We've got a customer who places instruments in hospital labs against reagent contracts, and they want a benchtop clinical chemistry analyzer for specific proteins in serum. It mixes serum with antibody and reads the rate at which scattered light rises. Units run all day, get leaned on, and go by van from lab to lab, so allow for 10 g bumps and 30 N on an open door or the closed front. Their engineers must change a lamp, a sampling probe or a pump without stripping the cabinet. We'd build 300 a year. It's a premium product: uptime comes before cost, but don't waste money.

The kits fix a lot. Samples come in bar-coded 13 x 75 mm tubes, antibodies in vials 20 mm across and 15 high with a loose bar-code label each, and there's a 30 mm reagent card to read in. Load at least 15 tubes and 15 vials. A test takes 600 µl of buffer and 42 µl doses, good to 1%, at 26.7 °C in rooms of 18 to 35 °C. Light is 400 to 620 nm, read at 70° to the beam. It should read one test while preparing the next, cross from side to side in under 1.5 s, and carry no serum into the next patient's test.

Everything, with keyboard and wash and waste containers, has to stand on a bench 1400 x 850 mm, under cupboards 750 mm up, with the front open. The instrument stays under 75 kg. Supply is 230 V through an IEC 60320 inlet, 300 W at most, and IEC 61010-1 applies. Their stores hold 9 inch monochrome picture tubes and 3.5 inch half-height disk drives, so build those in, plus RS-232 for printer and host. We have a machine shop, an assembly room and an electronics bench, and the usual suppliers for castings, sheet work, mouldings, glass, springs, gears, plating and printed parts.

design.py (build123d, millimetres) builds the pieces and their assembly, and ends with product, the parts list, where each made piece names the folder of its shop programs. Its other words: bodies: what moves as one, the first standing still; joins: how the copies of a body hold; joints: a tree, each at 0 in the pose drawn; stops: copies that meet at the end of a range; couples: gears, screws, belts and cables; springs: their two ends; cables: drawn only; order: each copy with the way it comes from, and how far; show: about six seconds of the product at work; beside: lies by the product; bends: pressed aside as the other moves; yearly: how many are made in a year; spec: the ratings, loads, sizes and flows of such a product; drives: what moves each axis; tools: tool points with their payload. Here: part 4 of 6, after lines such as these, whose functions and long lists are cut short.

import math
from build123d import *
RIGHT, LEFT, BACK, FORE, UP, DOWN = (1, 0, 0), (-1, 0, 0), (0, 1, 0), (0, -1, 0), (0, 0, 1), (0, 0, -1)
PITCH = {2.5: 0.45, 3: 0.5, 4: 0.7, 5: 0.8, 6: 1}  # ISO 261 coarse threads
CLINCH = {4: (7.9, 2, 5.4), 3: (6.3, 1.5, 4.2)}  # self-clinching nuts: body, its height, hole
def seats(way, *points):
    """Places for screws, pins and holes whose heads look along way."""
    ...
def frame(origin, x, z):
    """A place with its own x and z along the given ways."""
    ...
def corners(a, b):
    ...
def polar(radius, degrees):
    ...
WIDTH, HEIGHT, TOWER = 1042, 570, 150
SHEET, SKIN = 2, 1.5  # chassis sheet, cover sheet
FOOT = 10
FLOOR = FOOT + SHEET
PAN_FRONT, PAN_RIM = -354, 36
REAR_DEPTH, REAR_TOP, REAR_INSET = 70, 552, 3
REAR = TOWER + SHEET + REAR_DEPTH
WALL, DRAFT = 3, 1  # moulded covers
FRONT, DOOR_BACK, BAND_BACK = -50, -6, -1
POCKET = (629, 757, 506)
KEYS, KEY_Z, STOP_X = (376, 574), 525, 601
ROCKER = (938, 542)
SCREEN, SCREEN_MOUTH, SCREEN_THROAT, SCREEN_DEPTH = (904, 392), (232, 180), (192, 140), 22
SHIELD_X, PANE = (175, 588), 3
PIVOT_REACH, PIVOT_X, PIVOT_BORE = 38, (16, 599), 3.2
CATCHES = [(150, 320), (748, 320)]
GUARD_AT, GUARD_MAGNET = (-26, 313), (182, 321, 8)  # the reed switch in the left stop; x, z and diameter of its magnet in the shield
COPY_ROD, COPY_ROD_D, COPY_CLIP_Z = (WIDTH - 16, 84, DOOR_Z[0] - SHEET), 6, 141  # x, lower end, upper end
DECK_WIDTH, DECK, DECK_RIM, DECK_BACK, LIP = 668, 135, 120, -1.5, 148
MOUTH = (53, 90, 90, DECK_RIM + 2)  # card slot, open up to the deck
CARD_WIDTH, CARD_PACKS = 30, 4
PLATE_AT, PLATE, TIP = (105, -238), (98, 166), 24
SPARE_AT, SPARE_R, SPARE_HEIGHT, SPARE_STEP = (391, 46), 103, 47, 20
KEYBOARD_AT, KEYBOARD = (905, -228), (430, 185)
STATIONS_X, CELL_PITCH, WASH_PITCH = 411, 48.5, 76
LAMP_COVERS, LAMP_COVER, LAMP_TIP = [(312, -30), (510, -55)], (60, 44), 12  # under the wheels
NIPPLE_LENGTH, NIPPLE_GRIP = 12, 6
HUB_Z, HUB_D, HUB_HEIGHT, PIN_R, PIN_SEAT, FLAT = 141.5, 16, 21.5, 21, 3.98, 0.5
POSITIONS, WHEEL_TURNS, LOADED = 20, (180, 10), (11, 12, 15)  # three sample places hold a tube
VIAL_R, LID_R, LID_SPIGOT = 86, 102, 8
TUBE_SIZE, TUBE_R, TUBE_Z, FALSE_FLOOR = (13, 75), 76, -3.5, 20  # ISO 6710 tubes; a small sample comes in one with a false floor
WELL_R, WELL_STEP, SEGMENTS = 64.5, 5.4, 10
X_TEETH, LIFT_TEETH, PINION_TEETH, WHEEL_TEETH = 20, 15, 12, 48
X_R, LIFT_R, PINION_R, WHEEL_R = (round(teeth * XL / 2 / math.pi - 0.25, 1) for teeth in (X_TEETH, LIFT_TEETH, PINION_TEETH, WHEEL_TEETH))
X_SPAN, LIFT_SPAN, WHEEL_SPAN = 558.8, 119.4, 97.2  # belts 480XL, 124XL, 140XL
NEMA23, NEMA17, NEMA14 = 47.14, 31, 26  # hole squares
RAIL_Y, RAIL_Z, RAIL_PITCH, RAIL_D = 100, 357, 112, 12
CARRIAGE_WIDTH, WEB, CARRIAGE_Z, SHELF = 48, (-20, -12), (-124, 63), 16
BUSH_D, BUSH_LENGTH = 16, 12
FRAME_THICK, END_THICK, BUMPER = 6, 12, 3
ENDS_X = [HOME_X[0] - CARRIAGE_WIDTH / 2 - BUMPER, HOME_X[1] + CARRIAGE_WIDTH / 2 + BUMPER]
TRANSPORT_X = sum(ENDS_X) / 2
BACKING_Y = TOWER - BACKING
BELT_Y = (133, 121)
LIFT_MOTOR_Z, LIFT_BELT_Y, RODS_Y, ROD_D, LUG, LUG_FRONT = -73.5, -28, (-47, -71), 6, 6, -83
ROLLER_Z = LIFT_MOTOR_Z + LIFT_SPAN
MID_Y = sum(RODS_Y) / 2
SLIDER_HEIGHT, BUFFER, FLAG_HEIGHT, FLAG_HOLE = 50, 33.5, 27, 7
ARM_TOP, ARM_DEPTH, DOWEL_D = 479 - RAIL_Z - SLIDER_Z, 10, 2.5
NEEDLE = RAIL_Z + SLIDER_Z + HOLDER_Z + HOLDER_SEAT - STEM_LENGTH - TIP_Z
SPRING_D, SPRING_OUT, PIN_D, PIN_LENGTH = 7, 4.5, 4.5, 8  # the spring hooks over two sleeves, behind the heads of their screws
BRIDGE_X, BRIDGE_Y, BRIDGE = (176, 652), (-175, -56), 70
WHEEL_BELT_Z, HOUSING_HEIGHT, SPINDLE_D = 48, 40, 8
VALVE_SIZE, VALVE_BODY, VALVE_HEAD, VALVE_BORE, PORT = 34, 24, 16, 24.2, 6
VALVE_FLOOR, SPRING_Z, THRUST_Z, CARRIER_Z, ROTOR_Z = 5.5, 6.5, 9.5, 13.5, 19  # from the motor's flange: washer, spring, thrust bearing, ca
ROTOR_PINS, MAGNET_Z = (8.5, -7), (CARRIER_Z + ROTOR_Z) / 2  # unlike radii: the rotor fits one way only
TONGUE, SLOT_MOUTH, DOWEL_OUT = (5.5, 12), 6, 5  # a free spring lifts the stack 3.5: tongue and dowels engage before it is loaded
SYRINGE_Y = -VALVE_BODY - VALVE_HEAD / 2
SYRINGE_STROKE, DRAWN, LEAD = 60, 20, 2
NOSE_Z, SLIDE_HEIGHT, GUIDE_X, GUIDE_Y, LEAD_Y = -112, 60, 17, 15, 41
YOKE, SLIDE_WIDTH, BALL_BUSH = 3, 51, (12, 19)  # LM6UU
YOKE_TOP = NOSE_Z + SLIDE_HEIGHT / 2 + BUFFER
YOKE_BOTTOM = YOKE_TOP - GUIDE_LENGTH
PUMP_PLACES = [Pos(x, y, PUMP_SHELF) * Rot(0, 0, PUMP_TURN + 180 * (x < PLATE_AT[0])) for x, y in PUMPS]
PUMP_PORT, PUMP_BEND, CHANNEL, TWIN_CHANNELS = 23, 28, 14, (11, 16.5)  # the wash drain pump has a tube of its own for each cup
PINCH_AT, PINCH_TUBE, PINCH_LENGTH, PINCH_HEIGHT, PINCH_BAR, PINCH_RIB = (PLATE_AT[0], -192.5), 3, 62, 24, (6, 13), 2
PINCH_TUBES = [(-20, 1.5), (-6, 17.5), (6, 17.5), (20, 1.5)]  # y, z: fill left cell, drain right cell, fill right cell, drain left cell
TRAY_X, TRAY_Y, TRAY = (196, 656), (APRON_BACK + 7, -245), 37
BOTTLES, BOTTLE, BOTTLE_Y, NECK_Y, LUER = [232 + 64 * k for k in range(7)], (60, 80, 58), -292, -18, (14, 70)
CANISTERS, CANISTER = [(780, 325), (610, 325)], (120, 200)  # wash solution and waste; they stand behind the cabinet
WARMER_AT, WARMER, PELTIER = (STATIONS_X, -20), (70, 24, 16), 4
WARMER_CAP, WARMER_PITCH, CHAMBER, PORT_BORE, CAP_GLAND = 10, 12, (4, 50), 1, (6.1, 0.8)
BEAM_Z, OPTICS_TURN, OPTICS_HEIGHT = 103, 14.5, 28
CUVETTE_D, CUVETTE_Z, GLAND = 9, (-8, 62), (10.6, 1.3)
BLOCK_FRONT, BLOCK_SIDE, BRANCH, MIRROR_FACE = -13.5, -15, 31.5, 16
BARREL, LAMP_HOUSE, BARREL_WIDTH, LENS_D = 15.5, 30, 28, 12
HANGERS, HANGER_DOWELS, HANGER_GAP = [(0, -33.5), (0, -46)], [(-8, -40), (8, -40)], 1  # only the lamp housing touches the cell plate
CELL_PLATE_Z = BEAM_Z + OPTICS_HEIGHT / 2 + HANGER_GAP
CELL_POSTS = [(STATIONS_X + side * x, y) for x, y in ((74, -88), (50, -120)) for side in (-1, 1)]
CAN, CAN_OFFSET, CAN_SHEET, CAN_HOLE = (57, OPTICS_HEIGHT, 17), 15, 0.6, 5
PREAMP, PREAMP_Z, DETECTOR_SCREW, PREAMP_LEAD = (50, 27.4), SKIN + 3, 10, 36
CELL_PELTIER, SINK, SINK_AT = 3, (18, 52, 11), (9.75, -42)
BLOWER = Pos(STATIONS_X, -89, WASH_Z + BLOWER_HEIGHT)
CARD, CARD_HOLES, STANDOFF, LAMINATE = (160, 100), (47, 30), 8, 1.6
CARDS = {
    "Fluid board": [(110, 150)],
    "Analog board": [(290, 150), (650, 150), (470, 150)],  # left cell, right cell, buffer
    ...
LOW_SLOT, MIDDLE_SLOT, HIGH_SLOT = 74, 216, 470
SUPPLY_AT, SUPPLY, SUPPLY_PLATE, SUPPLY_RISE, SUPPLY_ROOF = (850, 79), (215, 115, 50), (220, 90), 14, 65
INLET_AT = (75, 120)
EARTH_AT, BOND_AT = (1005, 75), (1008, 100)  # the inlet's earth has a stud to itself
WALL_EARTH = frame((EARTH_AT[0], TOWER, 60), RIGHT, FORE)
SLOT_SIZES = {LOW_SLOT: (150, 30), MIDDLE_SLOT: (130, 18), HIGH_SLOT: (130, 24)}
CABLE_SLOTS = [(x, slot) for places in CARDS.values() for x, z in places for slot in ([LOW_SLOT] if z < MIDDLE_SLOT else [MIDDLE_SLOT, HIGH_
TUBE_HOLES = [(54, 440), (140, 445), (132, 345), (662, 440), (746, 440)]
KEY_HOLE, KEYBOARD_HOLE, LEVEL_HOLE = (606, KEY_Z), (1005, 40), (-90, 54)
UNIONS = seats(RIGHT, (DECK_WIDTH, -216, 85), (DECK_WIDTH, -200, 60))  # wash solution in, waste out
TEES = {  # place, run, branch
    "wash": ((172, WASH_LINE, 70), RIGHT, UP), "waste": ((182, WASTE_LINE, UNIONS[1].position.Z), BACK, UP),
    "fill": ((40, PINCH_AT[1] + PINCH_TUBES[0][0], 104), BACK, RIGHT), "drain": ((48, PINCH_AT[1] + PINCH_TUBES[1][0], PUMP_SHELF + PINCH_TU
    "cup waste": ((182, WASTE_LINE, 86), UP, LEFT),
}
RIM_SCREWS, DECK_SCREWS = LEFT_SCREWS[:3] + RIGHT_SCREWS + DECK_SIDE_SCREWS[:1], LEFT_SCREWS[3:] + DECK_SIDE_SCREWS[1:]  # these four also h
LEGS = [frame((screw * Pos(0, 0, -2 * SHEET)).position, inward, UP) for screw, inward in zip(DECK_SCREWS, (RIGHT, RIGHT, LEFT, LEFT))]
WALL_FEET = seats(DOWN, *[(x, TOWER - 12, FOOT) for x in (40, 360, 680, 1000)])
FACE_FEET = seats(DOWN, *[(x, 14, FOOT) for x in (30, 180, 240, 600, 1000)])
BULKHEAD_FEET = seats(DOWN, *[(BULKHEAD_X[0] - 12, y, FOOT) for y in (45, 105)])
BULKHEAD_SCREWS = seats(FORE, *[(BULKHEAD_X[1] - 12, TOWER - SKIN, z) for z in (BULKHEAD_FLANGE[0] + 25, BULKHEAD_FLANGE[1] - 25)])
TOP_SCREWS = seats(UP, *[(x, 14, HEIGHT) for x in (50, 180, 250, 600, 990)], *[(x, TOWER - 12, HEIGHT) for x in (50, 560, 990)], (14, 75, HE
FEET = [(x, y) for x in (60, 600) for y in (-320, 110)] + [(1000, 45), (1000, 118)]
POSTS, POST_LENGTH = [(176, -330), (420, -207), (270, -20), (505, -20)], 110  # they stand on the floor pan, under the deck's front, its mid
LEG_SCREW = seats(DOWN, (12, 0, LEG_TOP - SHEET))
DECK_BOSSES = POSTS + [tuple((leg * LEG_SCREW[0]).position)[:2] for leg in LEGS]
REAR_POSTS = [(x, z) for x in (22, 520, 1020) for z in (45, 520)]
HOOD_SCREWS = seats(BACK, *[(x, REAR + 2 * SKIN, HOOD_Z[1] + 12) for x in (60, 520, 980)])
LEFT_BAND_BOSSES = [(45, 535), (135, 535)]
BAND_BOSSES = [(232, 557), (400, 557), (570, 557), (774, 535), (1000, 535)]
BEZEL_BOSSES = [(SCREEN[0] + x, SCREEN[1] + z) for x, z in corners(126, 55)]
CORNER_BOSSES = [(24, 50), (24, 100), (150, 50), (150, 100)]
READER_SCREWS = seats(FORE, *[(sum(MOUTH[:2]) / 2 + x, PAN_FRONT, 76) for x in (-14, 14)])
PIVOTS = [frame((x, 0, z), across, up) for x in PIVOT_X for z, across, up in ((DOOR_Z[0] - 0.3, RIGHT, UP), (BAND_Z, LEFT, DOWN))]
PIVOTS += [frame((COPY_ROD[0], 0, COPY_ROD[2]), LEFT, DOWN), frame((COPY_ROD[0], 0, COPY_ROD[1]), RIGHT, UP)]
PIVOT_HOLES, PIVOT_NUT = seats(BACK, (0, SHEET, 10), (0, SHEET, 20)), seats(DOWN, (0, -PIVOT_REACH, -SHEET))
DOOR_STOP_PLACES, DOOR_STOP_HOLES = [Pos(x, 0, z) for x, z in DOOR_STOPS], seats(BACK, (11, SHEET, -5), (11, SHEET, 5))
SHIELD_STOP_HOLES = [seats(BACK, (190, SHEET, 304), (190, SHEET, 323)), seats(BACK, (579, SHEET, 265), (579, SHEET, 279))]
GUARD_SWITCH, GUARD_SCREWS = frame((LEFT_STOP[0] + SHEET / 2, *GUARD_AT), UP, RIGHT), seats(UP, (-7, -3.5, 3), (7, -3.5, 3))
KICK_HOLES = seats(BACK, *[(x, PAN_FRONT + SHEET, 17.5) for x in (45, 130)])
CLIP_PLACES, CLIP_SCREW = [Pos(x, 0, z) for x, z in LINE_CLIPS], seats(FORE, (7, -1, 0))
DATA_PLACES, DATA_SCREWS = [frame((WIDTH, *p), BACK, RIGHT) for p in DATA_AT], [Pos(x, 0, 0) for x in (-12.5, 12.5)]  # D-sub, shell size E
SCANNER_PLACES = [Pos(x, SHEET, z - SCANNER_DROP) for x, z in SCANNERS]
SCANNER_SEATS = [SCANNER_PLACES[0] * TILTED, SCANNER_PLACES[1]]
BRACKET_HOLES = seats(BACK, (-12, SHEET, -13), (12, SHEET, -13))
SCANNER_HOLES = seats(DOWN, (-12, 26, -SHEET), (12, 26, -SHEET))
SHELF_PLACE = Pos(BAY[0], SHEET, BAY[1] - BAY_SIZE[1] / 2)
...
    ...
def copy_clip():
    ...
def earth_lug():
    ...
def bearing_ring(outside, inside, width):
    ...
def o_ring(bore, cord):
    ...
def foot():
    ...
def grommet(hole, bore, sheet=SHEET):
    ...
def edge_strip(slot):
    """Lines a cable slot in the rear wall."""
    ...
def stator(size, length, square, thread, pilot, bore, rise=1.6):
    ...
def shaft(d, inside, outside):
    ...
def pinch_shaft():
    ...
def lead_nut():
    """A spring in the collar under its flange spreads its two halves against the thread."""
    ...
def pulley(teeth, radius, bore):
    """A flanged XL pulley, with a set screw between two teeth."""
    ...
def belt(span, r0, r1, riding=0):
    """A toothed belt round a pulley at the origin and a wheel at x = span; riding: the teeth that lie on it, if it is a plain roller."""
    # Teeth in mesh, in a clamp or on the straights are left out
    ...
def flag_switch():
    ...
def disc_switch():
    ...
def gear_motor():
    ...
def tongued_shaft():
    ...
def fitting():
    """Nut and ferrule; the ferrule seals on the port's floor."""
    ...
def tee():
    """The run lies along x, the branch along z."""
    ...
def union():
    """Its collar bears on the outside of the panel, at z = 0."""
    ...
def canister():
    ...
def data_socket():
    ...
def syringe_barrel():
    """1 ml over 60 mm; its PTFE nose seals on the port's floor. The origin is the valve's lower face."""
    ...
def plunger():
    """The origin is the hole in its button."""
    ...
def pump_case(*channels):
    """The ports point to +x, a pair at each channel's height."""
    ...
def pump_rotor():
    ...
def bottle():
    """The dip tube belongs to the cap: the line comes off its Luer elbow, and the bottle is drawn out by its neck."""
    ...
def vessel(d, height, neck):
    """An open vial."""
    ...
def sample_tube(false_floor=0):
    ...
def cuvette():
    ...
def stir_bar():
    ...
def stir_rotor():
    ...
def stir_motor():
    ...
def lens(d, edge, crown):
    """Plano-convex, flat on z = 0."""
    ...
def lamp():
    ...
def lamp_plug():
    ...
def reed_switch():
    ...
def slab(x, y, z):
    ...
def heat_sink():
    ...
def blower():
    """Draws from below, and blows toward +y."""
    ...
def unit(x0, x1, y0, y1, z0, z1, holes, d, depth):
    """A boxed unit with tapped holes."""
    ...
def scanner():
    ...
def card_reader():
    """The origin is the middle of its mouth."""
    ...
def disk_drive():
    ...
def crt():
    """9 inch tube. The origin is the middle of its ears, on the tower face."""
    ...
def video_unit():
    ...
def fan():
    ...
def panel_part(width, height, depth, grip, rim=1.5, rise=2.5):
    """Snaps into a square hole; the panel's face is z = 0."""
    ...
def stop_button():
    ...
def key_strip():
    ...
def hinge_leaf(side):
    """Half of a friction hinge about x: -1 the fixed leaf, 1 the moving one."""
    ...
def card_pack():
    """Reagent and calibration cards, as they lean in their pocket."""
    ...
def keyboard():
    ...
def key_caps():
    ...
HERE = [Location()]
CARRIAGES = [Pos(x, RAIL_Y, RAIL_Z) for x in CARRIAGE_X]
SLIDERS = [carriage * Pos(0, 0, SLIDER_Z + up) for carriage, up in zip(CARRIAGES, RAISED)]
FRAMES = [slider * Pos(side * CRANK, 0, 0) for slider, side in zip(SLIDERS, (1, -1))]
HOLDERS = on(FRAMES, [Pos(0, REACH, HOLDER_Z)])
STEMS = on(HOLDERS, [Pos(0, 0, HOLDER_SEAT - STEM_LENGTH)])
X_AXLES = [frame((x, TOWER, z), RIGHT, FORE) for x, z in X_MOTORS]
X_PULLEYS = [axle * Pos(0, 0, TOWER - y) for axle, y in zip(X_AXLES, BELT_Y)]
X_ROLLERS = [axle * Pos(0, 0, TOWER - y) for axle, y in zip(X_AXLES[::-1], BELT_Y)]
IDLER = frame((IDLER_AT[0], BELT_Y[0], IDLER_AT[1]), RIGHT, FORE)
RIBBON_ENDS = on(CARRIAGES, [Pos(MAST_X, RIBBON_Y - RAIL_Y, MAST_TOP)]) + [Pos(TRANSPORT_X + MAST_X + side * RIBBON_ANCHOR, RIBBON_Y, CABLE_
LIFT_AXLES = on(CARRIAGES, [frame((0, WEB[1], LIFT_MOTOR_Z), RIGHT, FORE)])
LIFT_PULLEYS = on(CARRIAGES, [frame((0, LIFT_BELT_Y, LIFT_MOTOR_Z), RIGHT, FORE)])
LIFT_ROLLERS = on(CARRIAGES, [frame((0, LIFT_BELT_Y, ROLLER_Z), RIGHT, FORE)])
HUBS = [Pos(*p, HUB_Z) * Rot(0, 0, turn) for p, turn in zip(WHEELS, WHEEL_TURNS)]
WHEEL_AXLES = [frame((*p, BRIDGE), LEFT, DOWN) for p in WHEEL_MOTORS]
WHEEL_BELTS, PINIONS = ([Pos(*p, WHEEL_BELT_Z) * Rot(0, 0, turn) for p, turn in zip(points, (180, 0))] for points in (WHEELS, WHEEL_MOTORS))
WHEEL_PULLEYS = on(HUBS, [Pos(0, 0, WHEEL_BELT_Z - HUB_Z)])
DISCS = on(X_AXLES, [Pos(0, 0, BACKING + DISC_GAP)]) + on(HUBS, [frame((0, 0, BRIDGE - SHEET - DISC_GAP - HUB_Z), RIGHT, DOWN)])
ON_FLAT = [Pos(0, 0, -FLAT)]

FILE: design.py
YOKES = VALVE_PLACES[:2]
SLIDES = on(YOKES, [Pos(0, 0, NOSE_Z - DRAWN)])
LEAD_AXLES = on(YOKES, [Pos(0, LEAD_Y, YOKE_BOTTOM - YOKE)])
VALVE_AXLES = on(VALVE_PLACES, [frame((0, 0, 0), RIGHT, FORE)])
CANS = on(OPTICS, DETECTORS)
CARD_PLACES = {name: [frame((x, TOWER + STANDOFF, z), LEFT, BACK) for x, z in places] for name, places in CARDS.items()}
CARD_CORNERS = on(sum(CARD_PLACES.values(), []), [Pos(*p) for p in corners(*CARD_HOLES)])
READER = Pos(sum(MOUTH[:2]) / 2, PAN_FRONT, 100)
FLAG_SWITCHES = HOME_SWITCHES + on(CARRIAGES, [LIFT_SWITCH]) + on(YOKES, [SYRINGE_SWITCH])
FLAGS = on(CARRIAGES, [HOME_FLAG]) + on(SLIDERS, [LIFT_FLAG]) + on(SLIDES, [SYRINGE_FLAG])
BELT_CLAMPS = [carriage * clamp for carriage, clamp in zip(CARRIAGES, X_CLAMPS)] + on(SLIDERS, [LIFT_CLAMP])
SPRING_PINS = [place for carriage, slider in zip(CARRIAGES, SLIDERS) for place in (carriage * LUGS[1] * SPRING_HOLES[0], slider * SPRING_HOLES[1])]
SPRINGS = on(SLIDERS, [Pos(SPRING_HOLES[1].position + (0, -SPRING_OUT, PIN_D / 2))])
PIVOT_NUTS = on(PIVOTS[:4], PIVOT_NUT)
STUDDED = {"Door pivot": on(PIVOTS, PIVOT_HOLES), "Tilted bracket": on(SCANNER_PLACES[:1], BRACKET_HOLES), "Scanner bracket": on(SCANNER_PLACES[1:], BRACKET_HOLES),
           "Door stop": on(DOOR_STOP_PLACES, DOOR_STOP_HOLES), "Left shield stop": SHIELD_STOP_HOLES[0], "Right shield stop": SHIELD_STOP_HOLES[1], "Kick plate": KICK_HOLES}  # each copy is held by two studs
STUD_NUTS = sum(STUDDED.values(), [])
BONDED = Pos(0, 0, 0.5)  # a serrated washer under each panel screw bites through the paint, and earths the panel
BEARINGS = on(X_ROLLERS, [Pos(0, 0, -3.5)]) + on(SPINDLES, [Pos(0, 0, 3), Pos(0, 0, HOUSING_HEIGHT - 8)])


def on_beam(*ys):
    return on(OPTICS, seats(BACK, *[(0, y, 0) for y in ys]))


def in_branch(depth):
    return on(CANS[1::2], [Pos(0, 0, -depth)])


def radial(places, radius):
    return on(places, seats(RIGHT, (radius, 0, 0)))


PLACES = {
    **dict.fromkeys(["Base", "Rear wall", "Left face", "Tower face", "Left panel", "Right panel", "Deck side", "Top panel", "Rear cover", "Air hood", "Left door", "Right door", "Left band", "Band",
                     "Screen bezel", "Shield", "Deck", "Reader corner", "Apron", "Transport plate", "Wheel bridge", "Pump shelf", "Bottle tray",
                     "Left shield stop", "Right shield stop", "Kick plate", "Cable shelf", "Bulkhead", "Cell plate"], HERE),
    "Guard switch": [GUARD_SWITCH], "Guard magnet": seats(BACK, (GUARD_MAGNET[0], FRONT, GUARD_MAGNET[1])),
    "Door stop": DOOR_STOP_PLACES, "Copy rod": [Pos(COPY_ROD[0], -PIVOT_REACH, COPY_ROD[1])], "Copy clip": [Pos(COPY_ROD[0], -PIVOT_REACH, COPY_CLIP_Z)], "Line clip": CLIP_PLACES, "Data socket": DATA_PLACES,
    "Door pivot": PIVOTS, "Pivot washer": on(PIVOTS[0:4:2], [Pos(0, -PIVOT_REACH, 0)]), "Catch magnet": seats(FORE, *[(x, 0, z) for x, z in CATCHES]),
    "Hinge leaf": SHIELD_HINGES + FLAP_HINGES, "Hinge flap": SHIELD_HINGES + FLAP_HINGES, "Hinge nut": on(FLAP_HINGES, LEAF_HOLES[1]),
    "Pump window": [Pos(*PLATE_AT, DECK - PANE)], "Lamp cover": [Pos(*p, DECK - PANE) for p in LAMP_COVERS], "Wheel cover": [Pos(*SPARE_AT, HEIGHT)],
    "Card pack": [Pos(sum(POCKET[:2]) / 2 + (CARD_WIDTH + 0.3) * (k - (CARD_PACKS - 1) / 2), BAND_BACK, POCKET[2]) * Rot(DRAFT, 0, 0) for k in range(CARD_PACKS)],
    "Card guide": [READER], "Card reader": [READER], "Tilted bracket": SCANNER_PLACES[:1], "Scanner bracket": SCANNER_PLACES[1:], "Scanner": SCANNER_SEATS,
    "Drive shelf": [SHELF_PLACE], "Disk drive": [SHELF_PLACE],
    "Picture tube": [Pos(SCREEN[0], 0, SCREEN[1])], "Video unit": [VIDEO_PLACE], "Fan": [FAN_PLACE], "Power supply": [SUPPLY_PLACE], "Supply plate": [SUPPLY_PLACE], "Supply roof": [SUPPLY_PLACE],
    "Mains inlet": [frame((WIDTH, *INLET_AT), BACK, RIGHT)], "Reset switch": [frame((ROCKER[0], FRONT, ROCKER[1]), RIGHT, FORE)],
    "Stop button": seats(FORE, (STOP_X, FRONT, KEY_Z)), "Button nut": seats(BACK, (STOP_X, FRONT + WALL, KEY_Z)), "Key strip": [frame((sum(KEYS) / 2, FRONT + 0.8, KEY_Z), RIGHT, FORE)],
    "Keyboard": [Pos(*KEYBOARD_AT)], "Key caps": [Pos(*KEYBOARD_AT, 18 + KEYBOARD[1] / 2 * math.tan(math.radians(5))) * Rot(5, 0, 0)],
    "Foot": [Pos(*p, FOOT) for p in FEET], "Deck leg": LEGS, "Deck post": [Pos(*p, FLOOR) for p in POSTS], "Post insert": seats(DOWN, *[(*p, FLOOR + POST_LENGTH) for p in DECK_BOSSES]),
    "Cover post": seats(FORE, *[(x, REAR, z) for x, z in REAR_POSTS]),
    "Earth washer": [Pos(*EARTH_AT, FLOOR), WALL_EARTH, Pos(*BOND_AT, FLOOR), Pos(*BOND_AT, FLOOR + 2.1)] + RIM_SCREWS + DECK_SCREWS + TOP_SCREWS + COVER_SCREWS,
    "Earth lug": [Pos(*p, FLOOR + z) * Rot(0, 0, turn) for p, z, turn in ((EARTH_AT, 0.5, 180), (BOND_AT, 0.5, 180), (BOND_AT, 1.3, 0))] + [WALL_EARTH * BONDED],
    "Earth stud": [Pos(*EARTH_AT, FOOT)], "Earth nut": [Pos(*EARTH_AT, FLOOR + 1.3)],
    "Grommet": seats(BACK, *[(x, 0, z) for x, z in TUBE_HOLES + [KEY_HOLE, ROCKER]]) + seats(LEFT, (DECK_WIDTH, *LEVEL_HOLE)), "Cord grip": seats(BACK, (KEYBOARD_HOLE[0], 0, KEYBOARD_HOLE[1])),
    **{f"{name} strip": [Pos(x, TOWER, z) for x, z in CABLE_SLOTS if z == slot] for name, slot in zip(("Low", "Middle", "High"), SLOT_SIZES)},
    "Stud": on(STUD_NUTS, [Pos(0, 0, -2 * SHEET)]), "Stud nut": STUD_NUTS,
    **CARD_PLACES, "Standoff": on(CARD_CORNERS, [Pos(0, 0, -STANDOFF)]),
    # transport
    "Rail": seats(RIGHT, *[(TRANSPORT_X, RAIL_Y, RAIL_Z - z) for z in (0, RAIL_PITCH)]), "End plate": END_PLACES,
    "Bumper": seats(RIGHT, *[(x, RAIL_Y, RAIL_Z) for x in (ENDS_X[0] + BUMPER / 2, ENDS_X[1] - BUMPER / 2)]),
    "Carriage bumper": on(CARRIAGES[:1], seats(LEFT, (CARRIAGE_WIDTH / 2, -14, 2))),
    "Carriage": CARRIAGES, "Bush": on(CARRIAGES, seats(RIGHT, (-CARRIAGE_WIDTH / 2, 0, 0), (CARRIAGE_WIDTH / 2 - BUSH_LENGTH, 0, 0))), "Rail fork": CARRIAGES,
    "Cable mast": CARRIAGES, "Ribbon clamp": RIBBON_ENDS, "Idler spacer": [IDLER * Pos(0, 0, BELT_Y[0] - BACKING_Y)],
    "Large stator": X_AXLES + WHEEL_AXLES, "Large rotor": X_AXLES + WHEEL_AXLES, "Carriage pulley": X_PULLEYS, "Return roller": X_ROLLERS,
    "Carriage belt": [X_PULLEYS[0], X_PULLEYS[1] * Rot(0, 0, 180)], "Belt clamp": BELT_CLAMPS, "Clamp pad": BELT_CLAMPS[:2],
    "Disc hub": DISCS, "Stall disc": DISCS[:2], "Home disc": DISCS[2:], "Disc switch": STALL_SWITCHES + WHEEL_SWITCHES, "Flag": FLAGS, "Flag switch": FLAG_SWITCHES,
    "Large inner ring": BEARINGS, "Large outer ring": BEARINGS,
    # lifts and probes
    "Lift stator": LIFT_AXLES, "Lift rotor": LIFT_AXLES, "Lift pulley": LIFT_PULLEYS, "Lift roller": LIFT_ROLLERS, "Lift belt": on(LIFT_PULLEYS, [Rot(0, 0, 90)]),
    "Small inner ring": on(LIFT_ROLLERS + [IDLER], [Pos(0, 0, -2.5)]), "Small outer ring": on(LIFT_ROLLERS + [IDLER], [Pos(0, 0, -2.5)]), "Roller spacer": on(CARRIAGES, seats(FORE, (0, WEB[0], ROLLER_Z))),
    "Roller nut": on(CARRIAGES, seats(BACK, (0, WEB[1], ROLLER_Z))) + behind([IDLER], TOWER - BELT_Y[0]),
    "Frame dowel": [place * seats(side, (-8 * side[0], MID_Y, p.position.Z))[0] for place, side in zip(FRAMES, (RIGHT, LEFT)) for p in FRAME_DOWELS],
    "Stem insert": on(HOLDERS, STEM_SCREW), "Rod lug": on(CARRIAGES, LUGS), "Lift slider": SLIDERS, "Lift frame": FRAMES, "Pin sleeve": SPRING_PINS, "Antibody spring": SPRINGS[:1], "Sample spring": SPRINGS[1:],
    "Guide rod": on(CARRIAGES, [Pos(0, y, CARRIAGE_Z[0] - LUG) for y in RODS_Y]), "Syringe shaft": on(YOKES, [Pos(x, GUIDE_Y, YOKE_BOTTOM - YOKE) for x in (-GUIDE_X, GUIDE_X)]),
    "Spring post": on(CARRIAGES, LUGS[1:]), "Lift cushion": on(CARRIAGES, [Pos(0, RODS_Y[1], CARRIAGE_Z[1] - BUFFER)]),
    "Buffer": on(CARRIAGES, [Pos(0, RODS_Y[1], CARRIAGE_Z[0])]) + on(YOKES, [Pos(-GUIDE_X, GUIDE_Y, z) for z in (YOKE_BOTTOM, YOKE_TOP - BUFFER)]),
    "Probe holder": HOLDERS, "Probe stem": STEMS, "Probe nut": STEMS, "Antibody sleeve": STEMS[:1], "Sample sleeve": STEMS[1:], "Antibody needle": STEMS[:1], "Sample needle": STEMS[1:],
    # wheels
    "Spindle housing": SPINDLES, "Spindle": on(HUBS, [Pos(0, 0, BRIDGE - HUB_Z)]), "Bearing spacer": on(SPINDLES, [Pos(0, 0, 10)]), "Wheel pulley": WHEEL_PULLEYS, "Pinion": PINIONS, "Wheel belt": WHEEL_BELTS,
    "Wheel hub": HUBS, "Drive pin": on(HUBS, [Pos(PIN_R, 0, -3)]), "Vial tray": HUBS[:1], "Vial lid": HUBS[:1], "Sample carousel": HUBS[1:], "Sample rack": HUBS[1:],
    "Vial": on(HUBS[:1], [Pos(*polar(VIAL_R, 360 * k / POSITIONS), 2) for k in range(POSITIONS)]),
    **{name: on(HUBS[1:], [Pos(*polar(TUBE_R, 360 * k / POSITIONS), TUBE_Z) for k in some]) for name, some in (("Aliquot tube", LOADED[:1]), ("Sample tube", LOADED[1:]))},
    "Dilution segment": on(HUBS[1:], [Rot(0, 0, 180 / POSITIONS + 360 * k / SEGMENTS) for k in range(SEGMENTS)]),
    # fluid system
    "Syringe yoke": YOKES, "Syringe slide": SLIDES, "Lead stator": LEAD_AXLES, "Lead screw": LEAD_AXLES, "Lead nut": on(SLIDES, [Pos(0, LEAD_Y, -SLIDE_HEIGHT / 2)]),
    "Syringe barrel": on(YOKES, [Pos(0, SYRINGE_Y, -VALVE_SIZE / 2)]), "Plunger": on(SLIDES, [Pos(0, SYRINGE_Y, 0)]), "Ball bush": on(SLIDES, BALL_SEATS),
    "Valve dowel": on(on(VALVE_PLACES, VALVE_DOWELS), [Pos(0, 0, DOWEL_OUT - 10)]),
    "Valve body": VALVE_PLACES, "Valve rotor": VALVE_AXLES, "Valve head": VALVE_PLACES, "Valve motor": VALVE_AXLES, "Valve shaft": VALVE_AXLES, "Valve carrier": VALVE_AXLES,
    **dict.fromkeys(["Valve washer", "Valve spring", "Thrust washer", "Thrust cage"], VALVE_AXLES), "Rotor pin": on(VALVE_AXLES, [Pos(0, y, CARRIER_Z) for y in ROTOR_PINS]),
    "Valve magnet": on(on(VALVE_AXLES, MAGNET_SEAT), [Pos(0, 0, -2.2)]), "Valve sensor": on(on(VALVE_PLACES, HALL_SEAT), [Pos(0, 0, -4.5)]),
    "Union": UNIONS, "Union nut": behind(UNIONS, SHEET), "Canister": [Pos(*p) for p in CANISTERS],
    "Fitting": on(YOKES, PORTS[:4]) + on(VALVE_PLACES[2:], PORTS) + on([WARMER_PLACE], WARMER_PORTS),
    "Pump": PUMP_PLACES[:3], "Pump rotor": PUMP_PLACES[:3], "Twin pump": PUMP_PLACES[3:], "Twin pump rotor": PUMP_PLACES[3:],
    "Pinch body": [PINCH], "Pinch bar": [PINCH], "Pinch motor": [PINCH * Pos(0, 0, -SHEET)], "Pinch shaft": [PINCH * Pos(0, 0, -SHEET)],
    "Pinch tube": on([PINCH], seats(RIGHT, *[(0, y, z) for y, z in PINCH_TUBES])), "Reservoir": [Pos(x, BOTTLE_Y, TRAY) for x in BOTTLES],
    "Buffer block": [WARMER_PLACE], "Buffer cap": [WARMER_PLACE], "Cap seal": on(on([WARMER_PLACE], CHAMBERS), [Pos(0, 0, -CAP_GLAND[1] / 2)]),
    "Buffer Peltier": [Pos(*WARMER_AT, FLOOR)], "Wash cup": WASH_CUPS[:1], "Sample wash cup": WASH_CUPS[1:],
    "Nipple": on(on(OPTICS, FOOT_PORTS), [Pos(0, 0, 1 - NIPPLE_GRIP)]) + on(on(WASH_CUPS[:1], WASH_PORTS) + on(WASH_CUPS[1:], WASH_PORTS[1:]), [Pos(0, 0, -NIPPLE_GRIP)]),
    "Thermistor": on(OPTICS, [Pos(*THERMISTOR_AT, OPTICS_HEIGHT / 2 - 8)]) + [WARMER_PLACE * Pos(0, 0, WARMER[2] - 8)],
    # optics
    **dict.fromkeys(["Optics block", "Lens barrel", "Lamp housing", "Cuvette", "Cuvette foot"], OPTICS), "Cuvette seal": on(OPTICS, [Pos(0, 0, FOOT_Z[1] - GLAND[1] / 2)]),
    "Cell post": seats(DOWN, *[(*p, CELL_PLATE_Z) for p in CELL_POSTS]), "Hanger dowel": behind(on(OPTICS, HANGER_PINS), 0), "Lamp plug": on_beam(LAMP_END),
    "Lamp": on_beam(LAMP_END), "Lens ring": on_beam(BARREL_FRONT, BARREL_FRONT + 6.5), "Condenser": on_beam(BARREL_FRONT + 4, BARREL_FRONT + 10.5), "Lamp filter": on_beam(BLOCK_FRONT),
    "Detector lens": in_branch(25), "Detector filter": in_branch(22), "Detector ring": in_branch(16), "Detector": CANS[1::2], "Side detector": CANS[::2],
    "Mirror plate": on(OPTICS, [MIRROR]), "Mirror": on(OPTICS, [MIRROR * Pos(0, 0, -3)]),
    "Preamp plate": CANS, "Preamp spacer": CANS, "Preamp can": CANS, "Can grommet": on(CANS, seats(DOWN, (PREAMP_LEAD, 0, CAN[2] + CAN_SHEET / 2))),
    "Preamp board": on(CANS, [Pos(0, 0, PREAMP_Z)]),
    "Cell Peltier": on(OPTICS, [Pos(3, 15, OPTICS_HEIGHT / 2)]), "Blower": [BLOWER],
    "Heat sink": [Pos(STATIONS_X + side * SINK_AT[0], SINK_AT[1], BEAM_Z + OPTICS_HEIGHT / 2 + CELL_PELTIER) for side in (-1, 1)],
    "Stir motor": on(OPTICS, [Pos(0, 0, -25)]), "Stir rotor": on(OPTICS, [Pos(0, 0, -25)]), "Stir bar": on(OPTICS, [Pos(0, 0, CUVETTE_Z[0] + 1.1)]),
    "Boss insert": seats(BACK, *[(x, 0, z) for x, z in LEFT_BAND_BOSSES + BAND_BOSSES + BEZEL_BOSSES], *[(x, PAN_FRONT, z) for x, z in CORNER_BOSSES]),
    "Tee": [frame(*tee_place) for tee_place in TEES.values()],
}
PLACES |= {f"Clinch nut M{d}": [place for sheet, nuts in NUTS.items() for place in on(PLACES[sheet], nuts.get(d, []))] for d in CLINCH}
PLACES["Clinch nut M3"] += PIVOT_NUTS

CAP, BUTTON, PAN, SET = "ISO4762", "ISO7380", "ISO7045", "ISO4026"
SCREWS = {  # standard, thread, length, places. Set screws, pivot screws and all screws on moving bodies go in with thread locker.
    "Side screw": (PAN, 4, 8, on(RIM_SCREWS, [BONDED])),
    "Deck screw": (PAN, 4, 10, on(DECK_SCREWS, [BONDED])),
    "Wall screw": (PAN, 4, 8, WALL_FEET + FACE_FEET),
    "Bulkhead screw": (PAN, 4, 6, BULKHEAD_SCREWS + BULKHEAD_FEET),
    "Guard screw": (CAP, 2.5, 5, on([GUARD_SWITCH], GUARD_SCREWS)),
    "Top screw": (PAN, 4, 6, on(TOP_SCREWS, [BONDED])),
    "Shelf screw": (PAN, 4, 6, SHELF_FEET),
    "Leg screw": (PAN, 4, 8, on(LEGS, LEG_SCREW)),
    "Cover screw": (PAN, 4, 8, on(COVER_SCREWS, [BONDED])),
    "Hood screw": (PAN, 3, 6, HOOD_SCREWS),

    "Supply screw": (PAN, 4, 6, on(on([SUPPLY_PLACE], SUPPLY_SEATS), [Pos(0, 0, SHEET)]) + on([SUPPLY_PLACE], ROOF_SCREWS)),
    "Earth screw": (PAN, 4, 8, [Pos(*BOND_AT, FLOOR + 2.6), WALL_EARTH * Pos(0, 0, 1.3)]),
    "Fan screw": (PAN, 4, 30, on([FAN_PLACE], [Pos(*p, 25) for p in FAN_HOLES])),
    "Video screw": (PAN, 3, 5, on([VIDEO_PLACE], [Pos(*p, SKIN) for p in VIDEO_HOLES])),
    "Board screw": (PAN, 3, 6, on(CARD_CORNERS, [Pos(0, 0, LAMINATE)])),
    "Boss screw": (PAN, 4, 8, on(PLACES["Boss insert"], [Pos(0, 0, SHEET)])),
    "Tube screw": (PAN, 4, 6, TUBE_SCREWS),
    "Unit screw": (PAN, 3, 6, on(SCANNER_SEATS, SCANNER_HOLES) + on([SHELF_PLACE], DISK_HOLES + SHELF_HOLES) + READER_SCREWS),
    "Pivot screw": (PAN, 3, 8, on(PIVOT_NUTS, [Pos(0, 0, CLINCH[3][1])])),
    "Leaf screw": (PAN, 3, 5, on(FLAP_HINGES, LEAF_HOLES[0])),
    "Flap screw": (PAN, 3, 8, APRON_HOLES),
    "Transport screw": (CAP, 4, 8, BACKING_SCREWS),
    "End screw": (CAP, 4, 12, on(END_PLACES, END_SCREWS)),
    "Rail screw": (SET, 4, 8, on(END_PLACES, seats(FORE, (0, -14, 0), (0, -14, -RAIL_PITCH)))),
    "Large motor screw": (CAP, 4, 8, X_MOTOR_SCREWS + WHEEL_MOTOR_SCREWS),
    "Lift motor screw": (CAP, 3, 12, on(CARRIAGES, LIFT_MOTOR_SCREWS)),
    "Small motor screw": (CAP, 3, 6, on(YOKES, LEAD_MOTOR_SCREWS) + PINCH_MOTOR_SCREWS),
    "Pulley screw": (SET, 3, 6, radial(X_PULLEYS, 10) + radial(LIFT_PULLEYS, 8.5) + radial(WHEEL_PULLEYS, 10 - FLAT)),
    "Collar screw": (SET, 3, 4, on(DISCS[:2], DISC_HUB_SCREW) + on(on(DISCS[2:], DISC_HUB_SCREW), ON_FLAT) + radial(PINIONS, 8)),
    "Stem screw": (SET, 3, 6, on(HOLDERS, STEM_SCREW)),
    "Hub screw": (SET, 4, 4, on(on(HUBS, HUB_SCREW), ON_FLAT)),
    "Clamp screw": (CAP, 3, 16, on(BELT_CLAMPS[:2], CLAMP_HOLES)),
    "Nose screw": (CAP, 3, 12, on(BELT_CLAMPS[2:], CLAMP_HOLES)),
    "Lug screw": (CAP, 3, 12, on(CARRIAGES, LUG_SCREWS[0] + LUG_SCREWS[1])),
    "Roller screw": (CAP, 5, 25, on(LIFT_ROLLERS, [Pos(0, 0, 2.5)])),
    "Post screw": (CAP, 3, 8, on(PLACES["Spring post"], POST_SCREWS)),
    "Spring pin": (BUTTON, 3, 14, on(SPRING_PINS, [Pos(0, 0, PIN_LENGTH)])),
    "Frame screw": (CAP, 4, 20, on(FRAMES[:1], FRAME_SCREWS) + on(FRAMES[1:], seats(LEFT, *[(-p.position.X, MID_Y, p.position.Z) for p in FRAME_SCREWS]))),
    "Holder screw": (CAP, 3, 8, on(HOLDERS, HOLDER_SCREWS)),
    "Fork screw": (CAP, 3, 12, on(CARRIAGES, FORK_SCREWS)),
    "Mast screw": (CAP, 3, 8, on(CARRIAGES, MAST_SCREWS)),
    "Idler screw": (CAP, 5, 30, [IDLER * Pos(0, 0, 2.5)]),
    "Cable shelf screw": (PAN, 3, 5, CABLE_SHELF_SCREWS),
    "Clip screw": (PAN, 3, 5, on(CLIP_PLACES, CLIP_SCREW)),
    "Socket screw": (PAN, 3, 6, on(DATA_PLACES, DATA_SCREWS)),
    "Flag screw": (PAN, 3, 8, on(FLAGS, [FLAG_SCREW])),
    "Switch screw": (CAP, 3, 6, on(FLAG_SWITCHES, SWITCH_HOLES) + on(STALL_SWITCHES + WHEEL_SWITCHES, DISC_SWITCH_HOLES)),
    "Housing screw": (CAP, 4, 8, on(SPINDLES, HOUSING_HOLES)),
    "Yoke screw": (PAN, 3, 6, on(YOKES, YOKE_SCREWS)),
    "Nut screw": (CAP, 3, 14, on(SLIDES, NUT_SCREWS)),
    "Plunger screw": (CAP, 3, 16, on(SLIDES, seats(FORE, (0, SYRINGE_Y - 5, 0)))),
    "Valve motor screw": (PAN, 3, 6, on(VALVE_PLACES, VALVE_MOTOR_SCREWS)),
    "Valve screw": (CAP, 3, 45, on(VALVE_PLACES, VALVE_SCREWS)),
    "Head screw": (CAP, 3, 25, on(VALVE_PLACES, HEAD_SCREWS)),
    "Pump screw": (PAN, 3, 8, on(PUMP_PLACES, PUMP_HOLES)),
    "Pinch screw": (CAP, 3, 30, on([PINCH], PINCH_SCREWS)),
    "Block screw": (CAP, 3, 25, on([WARMER_PLACE], WARMER_SCREWS)),
    "Buffer cap screw": (CAP, 3, 14, on([WARMER_PLACE], CAP_SCREWS)),
    "Cup screw": (PAN, 3, 10, CUP_SCREWS),
    "Cell plate screw": (PAN, 4, 8, CELL_SCREWS),
    "Barrel screw": (CAP, 3, 8, on(OPTICS, BARREL_SCREWS)),
    "Lamp screw": (CAP, 3, 40, on(OPTICS, LAMP_SCREWS)),
    "Lamp lock": (SET, 3, 10, on(on(OPTICS, LAMP_LOCK), [Pos(0, 0, -0.85 - HANGER_GAP)])),
    "Blower screw": (PAN, 3, 5, on([BLOWER], BLOWER_SCREWS)),
    "Hanger screw": (CAP, 3, 8, on(OPTICS, HANGER_SCREWS)),
    "Mirror screw": (CAP, 2.5, 6, on(PLACES["Mirror plate"], MIRROR_SCREWS)),
    "Preamp screw": (PAN, 3, 10, on(CANS, DETECTOR_SCREWS)),
}
PLACES |= {name: places for name, (*_, places) in SCREWS.items()}


def at(name, piece):
    return [place * piece for place in PLACES[name]]


def screws(name):
    kind, d, length, _ = SCREWS[name]
    return at(name, {CAP: cap_screw, BUTTON: button_screw, PAN: pan_screw, SET: set_screw}[kind](d, length))


if __name__ == "__main__":
    assembly = Compound(children=[
        *at("Base", make_base()),  # Base
        *at("Rear wall", make_rear_wall()),  # Rear wall
        *at("Left face", make_left_face()),  # Left face
        *at("Tower face", make_tower_face()),  # Tower face
        *at("Left panel", make_left_panel()),  # Left panel
        *at("Right panel", make_right_panel()),  # Right panel
        *at("Deck side", make_deck_side()),  # Deck side
        *at("Top panel", make_top_panel()),  # Top panel
        *at("Rear cover", make_rear_cover()),  # Rear cover
        *at("Air hood", make_air_hood()),  # Air hood
        *at("Door pivot", make_door_pivot()),  # Door pivot
        *at("Scanner bracket", make_scanner_bracket()),  # Scanner bracket
        *at("Drive shelf", make_drive_shelf()),  # Drive shelf
        *at("Left door", make_left_door()),  # Left door
        *at("Right door", make_right_door()),  # Right door
        *at("Left band", make_left_band()),  # Left band
        *at("Band", make_band()),  # Band
        *at("Screen bezel", make_screen_bezel()),  # Screen bezel
        *at("Shield", make_shield()),  # Shield
        *at("Deck", make_deck()),  # Deck
        *at("Pump window", make_pump_window()),  # Pump window
        *at("Reader corner", make_reader_corner()),  # Reader corner
        *at("Card guide", make_card_guide()),  # Card guide
        *at("Apron", make_apron()),  # Apron
        *at("Vial tray", make_vial_tray()),  # Vial tray
        *at("Vial lid", make_vial_lid()),  # Vial lid
        *at("Sample carousel", make_sample_carousel()),  # Sample carousel
        *at("Sample rack", make_sample_rack()),  # Sample rack
        *at("Dilution segment", make_dilution_segment()),  # Dilution segment
        *at("Wheel cover", make_wheel_cover()),  # Wheel cover
        *at("Transport plate", make_transport_plate()),  # Transport plate
        *at("Rail", make_rail()),  # Rail
        *at("End plate", make_end_plate()),  # End plate
        *at("Carriage", make_carriage()),  # Carriage
        *at("Belt clamp", make_belt_clamp()),  # Belt clamp
        *at("Clamp pad", make_clamp_pad()),  # Clamp pad
        *at("Return roller", make_return_roller()),  # Return roller
        *at("Disc hub", make_disc_hub()),  # Disc hub
        *at("Stall disc", make_stall_disc()),  # Stall disc
        *at("Home disc", make_home_disc()),  # Home disc
        *at("Flag", make_flag()),  # Flag
        *at("Lift roller", make_lift_roller()),  # Lift roller
        *at("Roller spacer", make_roller_spacer()),  # Roller spacer
        *at("Rod lug", make_rod_lug()),  # Rod lug
        *at("Guide rod", make_guide_rod()),  # Guide rod
        *at("Lift slider", make_lift_slider()),  # Lift slider
        *at("Lift frame", make_lift_frame()),  # Lift frame
        *at("Antibody spring", make_antibody_spring()),  # Antibody spring
        *at("Sample spring", make_sample_spring()),  # Sample spring
        *at("Probe holder", make_probe_holder()),  # Probe holder
        *at("Probe stem", make_probe_stem()),  # Probe stem
        *at("Probe nut", make_probe_nut()),  # Probe nut
        *at("Antibody sleeve", make_probe_sleeve()),  # Antibody sleeve
        *at("Sample sleeve", make_probe_sleeve()),  # Sample sleeve
        *at("Wheel bridge", make_wheel_bridge()),  # Wheel bridge
        *at("Spindle housing", make_spindle_housing()),  # Spindle housing
        *at("Bearing spacer", make_bearing_spacer()),  # Bearing spacer
        *at("Spindle", make_spindle()),  # Spindle
        *at("Wheel hub", make_wheel_hub()),  # Wheel hub
        *at("Syringe yoke", make_syringe_yoke()),  # Syringe yoke
        *at("Syringe slide", make_syringe_slide()),  # Syringe slide
        *at("Valve body", make_valve_body()),  # Valve body
        *at("Valve rotor", make_valve_rotor()),  # Valve rotor
        *at("Valve head", make_valve_head()),  # Valve head
        *at("Pump shelf", make_pump_shelf()),  # Pump shelf
        *at("Pinch body", make_pinch_body()),  # Pinch body
        *at("Pinch bar", make_pinch_bar()),  # Pinch bar
        *at("Bottle tray", make_bottle_tray()),  # Bottle tray
        *at("Buffer block", make_buffer_block()),  # Buffer block
        *at("Wash cup", make_wash_cup()),  # Wash cup
        *at("Nipple", make_nipple()),  # Nipple
        *at("Optics block", make_optics_block()),  # Optics block
        *at("Lens barrel", make_lens_barrel()),  # Lens barrel
        *at("Lamp housing", make_lamp_housing()),  # Lamp housing
        *at("Lens ring", make_lens_ring()),  # Lens ring
        *at("Detector ring", make_detector_ring()),  # Detector ring
        *at("Mirror plate", make_mirror_plate()),  # Mirror plate
        *at("Preamp plate", make_preamp_plate()),  # Preamp plate
        *at("Preamp spacer", make_preamp_spacer()),  # Preamp spacer
        *at("Preamp can", make_preamp_can()),  # Preamp can
        *at("Cuvette foot", make_cuvette_foot()),  # Cuvette foot
        *at("Preamp board", make_preamp_board()),  # Preamp board
        *at("Fluid board", make_card()),  # Fluid board
        *at("Analog board", make_card()),  # Analog board
        *at("Power board", make_card()),  # Power board
        *at("Motor board", make_card()),  # Motor board
        *at("CPU board", make_card()),  # CPU board
        *at("Deck leg", make_deck_leg()),  # Deck leg
        *at("Supply plate", make_supply_plate()),  # Supply plate
        *at("Supply roof", make_supply_roof()),  # Supply roof
        *at("Door stop", make_door_stop()),  # Door stop
        *at("Left shield stop", make_left_shield_stop()),  # Left shield stop
        *at("Right shield stop", make_right_shield_stop()),  # Right shield stop
        *at("Kick plate", make_kick_plate()),  # Kick plate
        *at("Copy rod", make_copy_rod()),  # Copy rod
        *at("Cable shelf", make_cable_shelf()),  # Cable shelf
        *at("Cable mast", make_cable_mast()),  # Cable mast
        *at("Rail fork", make_rail_fork()),  # Rail fork
        *at("Idler spacer", make_idler_spacer()),  # Idler spacer
        *at("Valve carrier", make_valve_carrier()),  # Valve carrier
        *at("Sample wash cup", make_sample_wash_cup()),  # Sample wash cup
        *at("Bulkhead", make_bulkhead()),  # Bulkhead
        *at("Tilted bracket", make_tilted_bracket()),  # Tilted bracket
        *at("Spring post", make_spring_post()),  # Spring post
        *at("Buffer cap", make_buffer_cap()),  # Buffer cap
        *at("Cell plate", make_cell_plate()),  # Cell plate
        *at("Lamp cover", make_lamp_cover()),  # Lamp cover
        *at("Large stator", stator(56.4, 45, NEMA23, 4, 38.1, 8)),  # Large stator
        *at("Large rotor", shaft(7.98, 38, 37)),  # Large rotor
        *at("Lift stator", stator(42.3, 34, NEMA17, 3, 22, 5)),  # Lift stator
        *at("Lift rotor", shaft(5, 27, 24)),  # Lift rotor
        *at("Lead stator", stator(42.3, 34, NEMA17, 3, 22, 8)),  # Lead stator
        *at("Lead screw", shaft(8, 27, 109)),  # Lead screw
        *at("Lead nut", lead_nut()),  # Lead nut
        *at("Pinch motor", stator(35, 28, NEMA14, 3, 22, 5)),  # Pinch motor
        *at("Pinch shaft", pinch_shaft()),  # Pinch shaft
        *at("Valve motor", gear_motor()),  # Valve motor
        *at("Valve shaft", tongued_shaft()),  # Valve shaft
        *at("Pump", pump_case(CHANNEL)),  # Pump
        *at("Pump rotor", pump_rotor()),  # Pump rotor
        *at("Stir motor", stir_motor()),  # Stir motor
        *at("Stir rotor", stir_rotor()),  # Stir rotor
        *at("Stir bar", stir_bar()),  # Stir bar
        *at("Carriage pulley", pulley(X_TEETH, X_R, 8)),  # Carriage pulley
        *at("Lift pulley", pulley(LIFT_TEETH, LIFT_R, 5)),  # Lift pulley
        *at("Pinion", pulley(PINION_TEETH, PINION_R, 8)),  # Pinion
        *at("Wheel pulley", pulley(WHEEL_TEETH, WHEEL_R, 8)),  # Wheel pulley
        *at("Carriage belt", belt(X_SPAN, X_R, X_R, X_TEETH // 2)),  # Carriage belt
        *at("Lift belt", belt(LIFT_SPAN, LIFT_R, LIFT_R, LIFT_TEETH // 2)),  # Lift belt
        *at("Wheel belt", belt(WHEEL_SPAN, WHEEL_R, PINION_R)),  # Wheel belt
        *at("Large inner ring", bearing_ring(12.5, 8, 7)),  # Large inner ring
        *at("Large outer ring", bearing_ring(22, 12.6, 7)),  # Large outer ring
        *at("Small inner ring", bearing_ring(8.5, 5, 5)),  # Small inner ring
        *at("Small outer ring", bearing_ring(16, 8.6, 5)),  # Small outer ring
        *at("Bush", ring(BUSH_D + 0.04, RAIL_D + 0.05, 0, BUSH_LENGTH)),  # Bush
        *at("Bumper", o_ring(12, BUMPER)),  # Bumper
        *at("Carriage bumper", shaft(8, BUMPER, 0)),  # Carriage bumper
        *at("Buffer", ring(8, ROD_D - 0.06, 0, BUFFER)),  # Buffer
        *at("Flag switch", flag_switch()),  # Flag switch
        *at("Disc switch", disc_switch()),  # Disc switch
        *at("Antibody needle", needle(NEEDLE)),  # Antibody needle
        *at("Sample needle", needle(NEEDLE)),  # Sample needle
        *at("Drive pin", dowel(4, 8)),  # Drive pin
        *at("Vial", vessel(20, 15, 13)),  # Vial
        *at("Sample tube", sample_tube()),  # Sample tube
        *at("Syringe barrel", syringe_barrel()),  # Syringe barrel
        *at("Plunger", plunger()),  # Plunger
        *at("Valve spring", ring(23.6, 18, SPRING_Z, THRUST_Z)),  # Valve spring
        *at("Fitting", fitting()),  # Fitting
        *at("Pinch tube", ring(PINCH_TUBE, 1.5, -20, 20)),  # Pinch tube
        *at("Reservoir", bottle()),  # Reservoir
        *at("Buffer Peltier", slab(20, 20, PELTIER)),  # Buffer Peltier
        *at("Cell Peltier", slab(12, 12, CELL_PELTIER)),  # Cell Peltier
        *at("Heat sink", heat_sink()),  # Heat sink
        *at("Blower", blower()),  # Blower
        *at("Cuvette seal", o_ring(CUVETTE_D, 1)),  # Cuvette seal
        *at("Thermistor", shaft(3, 0, 9)),  # Thermistor
        *at("Cuvette", cuvette()),  # Cuvette
        *at("Lamp", lamp()),  # Lamp
        *at("Condenser", lens(LENS_D, 1.45, 2.5)),  # Condenser
        *at("Detector lens", lens(8, 1.1, 1.85)),  # Detector lens
        *at("Lamp filter", shaft(12.7, 0, 4.2)),  # Lamp filter
        *at("Detector filter", shaft(12.7, 0, 6)),  # Detector filter
        *at("Detector", shaft(12.7, 12, 0)),  # Detector
        *at("Side detector", shaft(11.9, 5.5, 0)),  # Side detector
        *at("Mirror", slab(16, 12, 3)),  # Mirror
        *at("Scanner", scanner()),  # Scanner
        *at("Card reader", card_reader()),  # Card reader
        *at("Disk drive", disk_drive()),  # Disk drive
        *at("Picture tube", crt()),  # Picture tube
        *at("Video unit", video_unit()),  # Video unit
        *at("Fan", fan()),  # Fan
        *at("Power supply", unit(-SUPPLY[0] / 2, SUPPLY[0] / 2, -SUPPLY[1] / 2, SUPPLY[1] / 2, 0, SUPPLY[2], SUPPLY_SEATS + ROOF_SCREWS, 4, 8)),  # Power supply
        *at("Mains inlet", panel_part(27.8, 47.8, 45, SHEET)),  # Mains inlet
        *at("Reset switch", panel_part(18.8, 12.5, 18, WALL, 3)),  # Reset switch
        *at("Stop button", stop_button()),  # Stop button
        *at("Button nut", ring(20, 16, 0, 3)),  # Button nut
        *at("Key strip", key_strip()),  # Key strip
        *at("Keyboard", keyboard()),  # Keyboard
        *at("Key caps", key_caps()),  # Key caps
        *at("Card pack", card_pack()),  # Card pack
        *at("Hinge leaf", hinge_leaf(-1)),  # Hinge leaf
        *at("Hinge flap", hinge_leaf(1)),  # Hinge flap
        *at("Pin sleeve", ring(PIN_D, 3.2, 0, PIN_LENGTH)),  # Pin sleeve
        *at("Hinge nut", hexagon(5.5, 2.4, 3)),  # Hinge nut
        *at("Clinch nut M4", clinch_nut(4)),  # Clinch nut M4
        *at("Clinch nut M3", clinch_nut(3)),  # Clinch nut M3
        *at("Stud", shaft(3, 0, 8)),  # Stud
        *at("Stud nut", lock_nut(3)),  # Stud nut
        *at("Roller nut", lock_nut(5)),  # Roller nut
        *at("Pivot washer", ring(9, 4.3, 0, 0.8)),  # Pivot washer
        *at("Earth washer", ring(8, 4.3, 0, 0.5)),  # Earth washer
        *at("Earth lug", earth_lug()),  # Earth lug
        *at("Catch magnet", shaft(6, 0, 3)),  # Catch magnet
        *at("Foot", foot()),  # Foot
        *at("Grommet", grommet(16, 11)),  # Grommet
        *at("Can grommet", grommet(CAN_HOLE, 2.8, CAN_SHEET)),  # Can grommet
        *at("Cord grip", grommet(16, 4)),  # Cord grip
        *at("Low strip", edge_strip(LOW_SLOT)),  # Low strip
        *at("Middle strip", edge_strip(MIDDLE_SLOT)),  # Middle strip
        *at("High strip", edge_strip(HIGH_SLOT)),  # High strip
        *at("Deck post", hex_spacer(POST_LENGTH, 6)),  # Deck post
        *at("Cover post", hex_spacer(REAR_DEPTH, 6)),  # Cover post
        *at("Post insert", ring(5, 4, -6, 0)),  # Post insert
        *at("Boss insert", ring(5, 4, -6, 0)),  # Boss insert
        *at("Tee", tee()),  # Tee
        *at("Standoff", ring(4.2, 3, 0, STANDOFF)),  # Standoff
        *at("Valve washer", ring(24, 10.2, VALVE_FLOOR, SPRING_Z)),  # Valve washer
        *at("Thrust washer", ring(24, 10.2, THRUST_Z, THRUST_Z + 1)),  # Thrust washer
        *at("Thrust cage", ring(23.8, 10, THRUST_Z + 1, CARRIER_Z)),  # Thrust cage
        *at("Rotor pin", dowel(3, 8)),  # Rotor pin
        *at("Valve magnet", shaft(3, 0, 2)),  # Valve magnet
        *at("Valve sensor", shaft(4, 0, 9)),  # Valve sensor
        *at("Frame dowel", dowel(DOWEL_D, 10)),  # Frame dowel

        *at("Stem insert", ring(4, 3, -4, 0)),  # Stem insert
        *at("Line clip", line_clip()),  # Line clip
        *at("Ribbon clamp", ribbon_clamp()),  # Ribbon clamp
        *at("Copy clip", copy_clip()),  # Copy clip
        *at("Data socket", data_socket()),  # Data socket
        *at("Earth stud", shaft(4, 0, 10)),  # Earth stud
        *at("Earth nut", lock_nut(4)),  # Earth nut
        *at("Union", union()),  # Union
        *at("Union nut", hexagon(10, 5.2, 6)),  # Union nut
        *at("Canister", canister()),  # Canister
        *at("Aliquot tube", sample_tube(FALSE_FLOOR)),  # Aliquot tube
        *at("Twin pump", pump_case(*TWIN_CHANNELS)),  # Twin pump
        *at("Twin pump rotor", pump_rotor()),  # Twin pump rotor
        *at("Lift cushion", ring(10, ROD_D - 0.06, 0, BUFFER)),  # Lift cushion
        *at("Ball bush", ring(BALL_BUSH[0], ROD_D + 0.01, -BALL_BUSH[1], 0)),  # Ball bush
        *at("Syringe shaft", make_guide_rod()),  # Syringe shaft
        *at("Valve dowel", dowel(DOWEL_D, 10)),  # Valve dowel
        *at("Hanger dowel", dowel(DOWEL_D, 6)),  # Hanger dowel
        *at("Cap seal", o_ring(CHAMBER[0], 1)),  # Cap seal
        *at("Cell post", hex_spacer(CELL_PLATE_Z - BRIDGE, 6)),  # Cell post
        *at("Lamp plug", lamp_plug()),  # Lamp plug
        *at("Guard switch", reed_switch()),  # Guard switch
        *at("Guard magnet", shaft(GUARD_MAGNET[2], 0, PANE)),  # Guard magnet
        *screws("Side screw"),  # Side screw
        *screws("Deck screw"),  # Deck screw
        *screws("Wall screw"),  # Wall screw
        *screws("Top screw"),  # Top screw
        *screws("Shelf screw"),  # Shelf screw
        *screws("Leg screw"),  # Leg screw
        *screws("Cover screw"),  # Cover screw
        *screws("Hood screw"),  # Hood screw
        *screws("Supply screw"),  # Supply screw
        *screws("Earth screw"),  # Earth screw
        *screws("Fan screw"),  # Fan screw
        *screws("Video screw"),  # Video screw
        *screws("Board screw"),  # Board screw
        *screws("Boss screw"),  # Boss screw
        *screws("Tube screw"),  # Tube screw
        *screws("Unit screw"),  # Unit screw
        *screws("Pivot screw"),  # Pivot screw
        *screws("Leaf screw"),  # Leaf screw
        *screws("Flap screw"),  # Flap screw
        *screws("Transport screw"),  # Transport screw
        *screws("End screw"),  # End screw
        *screws("Rail screw"),  # Rail screw
        *screws("Large motor screw"),  # Large motor screw
        *screws("Lift motor screw"),  # Lift motor screw
        *screws("Small motor screw"),  # Small motor screw
        *screws("Pulley screw"),  # Pulley screw
        *screws("Collar screw"),  # Collar screw
        *screws("Stem screw"),  # Stem screw
        *screws("Hub screw"),  # Hub screw
        *screws("Clamp screw"),  # Clamp screw
        *screws("Nose screw"),  # Nose screw
        *screws("Lug screw"),  # Lug screw
        *screws("Roller screw"),  # Roller screw
        *screws("Spring pin"),  # Spring pin
        *screws("Frame screw"),  # Frame screw
        *screws("Holder screw"),  # Holder screw
        *screws("Fork screw"),  # Fork screw
        *screws("Mast screw"),  # Mast screw
        *screws("Idler screw"),  # Idler screw
        *screws("Cable shelf screw"),  # Cable shelf screw
        *screws("Clip screw"),  # Clip screw
        *screws("Socket screw"),  # Socket screw
        *screws("Flag screw"),  # Flag screw
        *screws("Switch screw"),  # Switch screw
        *screws("Housing screw"),  # Housing screw
        *screws("Yoke screw"),  # Yoke screw
        *screws("Nut screw"),  # Nut screw
        *screws("Plunger screw"),  # Plunger screw
        *screws("Valve motor screw"),  # Valve motor screw
        *screws("Valve screw"),  # Valve screw
        *screws("Pump screw"),  # Pump screw
        *screws("Pinch screw"),  # Pinch screw
        *screws("Block screw"),  # Block screw
        *screws("Barrel screw"),  # Barrel screw
        *screws("Lamp screw"),  # Lamp screw
        *screws("Lamp lock"),  # Lamp lock
        *screws("Blower screw"),  # Blower screw
        *screws("Hanger screw"),  # Hanger screw
        *screws("Mirror screw"),  # Mirror screw
        *screws("Preamp screw"),  # Preamp screw
        *screws("Bulkhead screw"),  # Bulkhead screw
        *screws("Guard screw"),  # Guard screw
        *screws("Post screw"),  # Post screw
        *screws("Head screw"),  # Head screw
        *screws("Buffer cap screw"),  # Buffer cap screw
        *screws("Cup screw"),  # Cup screw
        *screws("Cell plate screw"),  # Cell plate screw
    ])


# ---- Pieces

STEEL, ALU, ALU_SHEET, STAINLESS, SHAFTING, ACETAL = "steel DC01", "aluminium 6061-T6", "aluminium 5052-H32", "stainless steel 304", "stainless steel 420", "acetal (POM)"
CREAM, GREY, BLACK, SMOKED, PCB = "#efe7d6 paint", "#5f606b paint", "black anodised aluminium", "#2a2622 clear", "green plastic"
CREAM_PLASTIC, GREY_PLASTIC, WHITE, BLACK_PLASTIC = "#efe7d6 plastic", "#5f606b plastic", "#f7f3e8 plastic", "black plastic"


def point(place, x=0, y=0, z=0):
    return [round(v, 3) for v in (place * Pos(x, y, z)).position]


def threads(d, depth, places, start=0, male=False, pitch=None):
    return [{"male": male, "d": d, "pitch": pitch or PITCH[d], "from": point(p, z=-start), "to": point(p, z=-depth)} for p in places]


def flange_threads(square, d):
    return threads(d, 7, [Pos(*p) for p in corners(square / 2, square / 2)])


def pulley_thread(radius, bore):
    return threads(3, radius - bore / 2, seats(RIGHT, (radius, 0, 0)))


def spacer_threads(length):
    return threads(4, 10, seats(DOWN, (0, 0, 0))) + threads(4, 6, [Pos(0, 0, length + 6)], male=True)


MADE = {  # material, finish
    "Base": (STEEL, "zinc steel"),
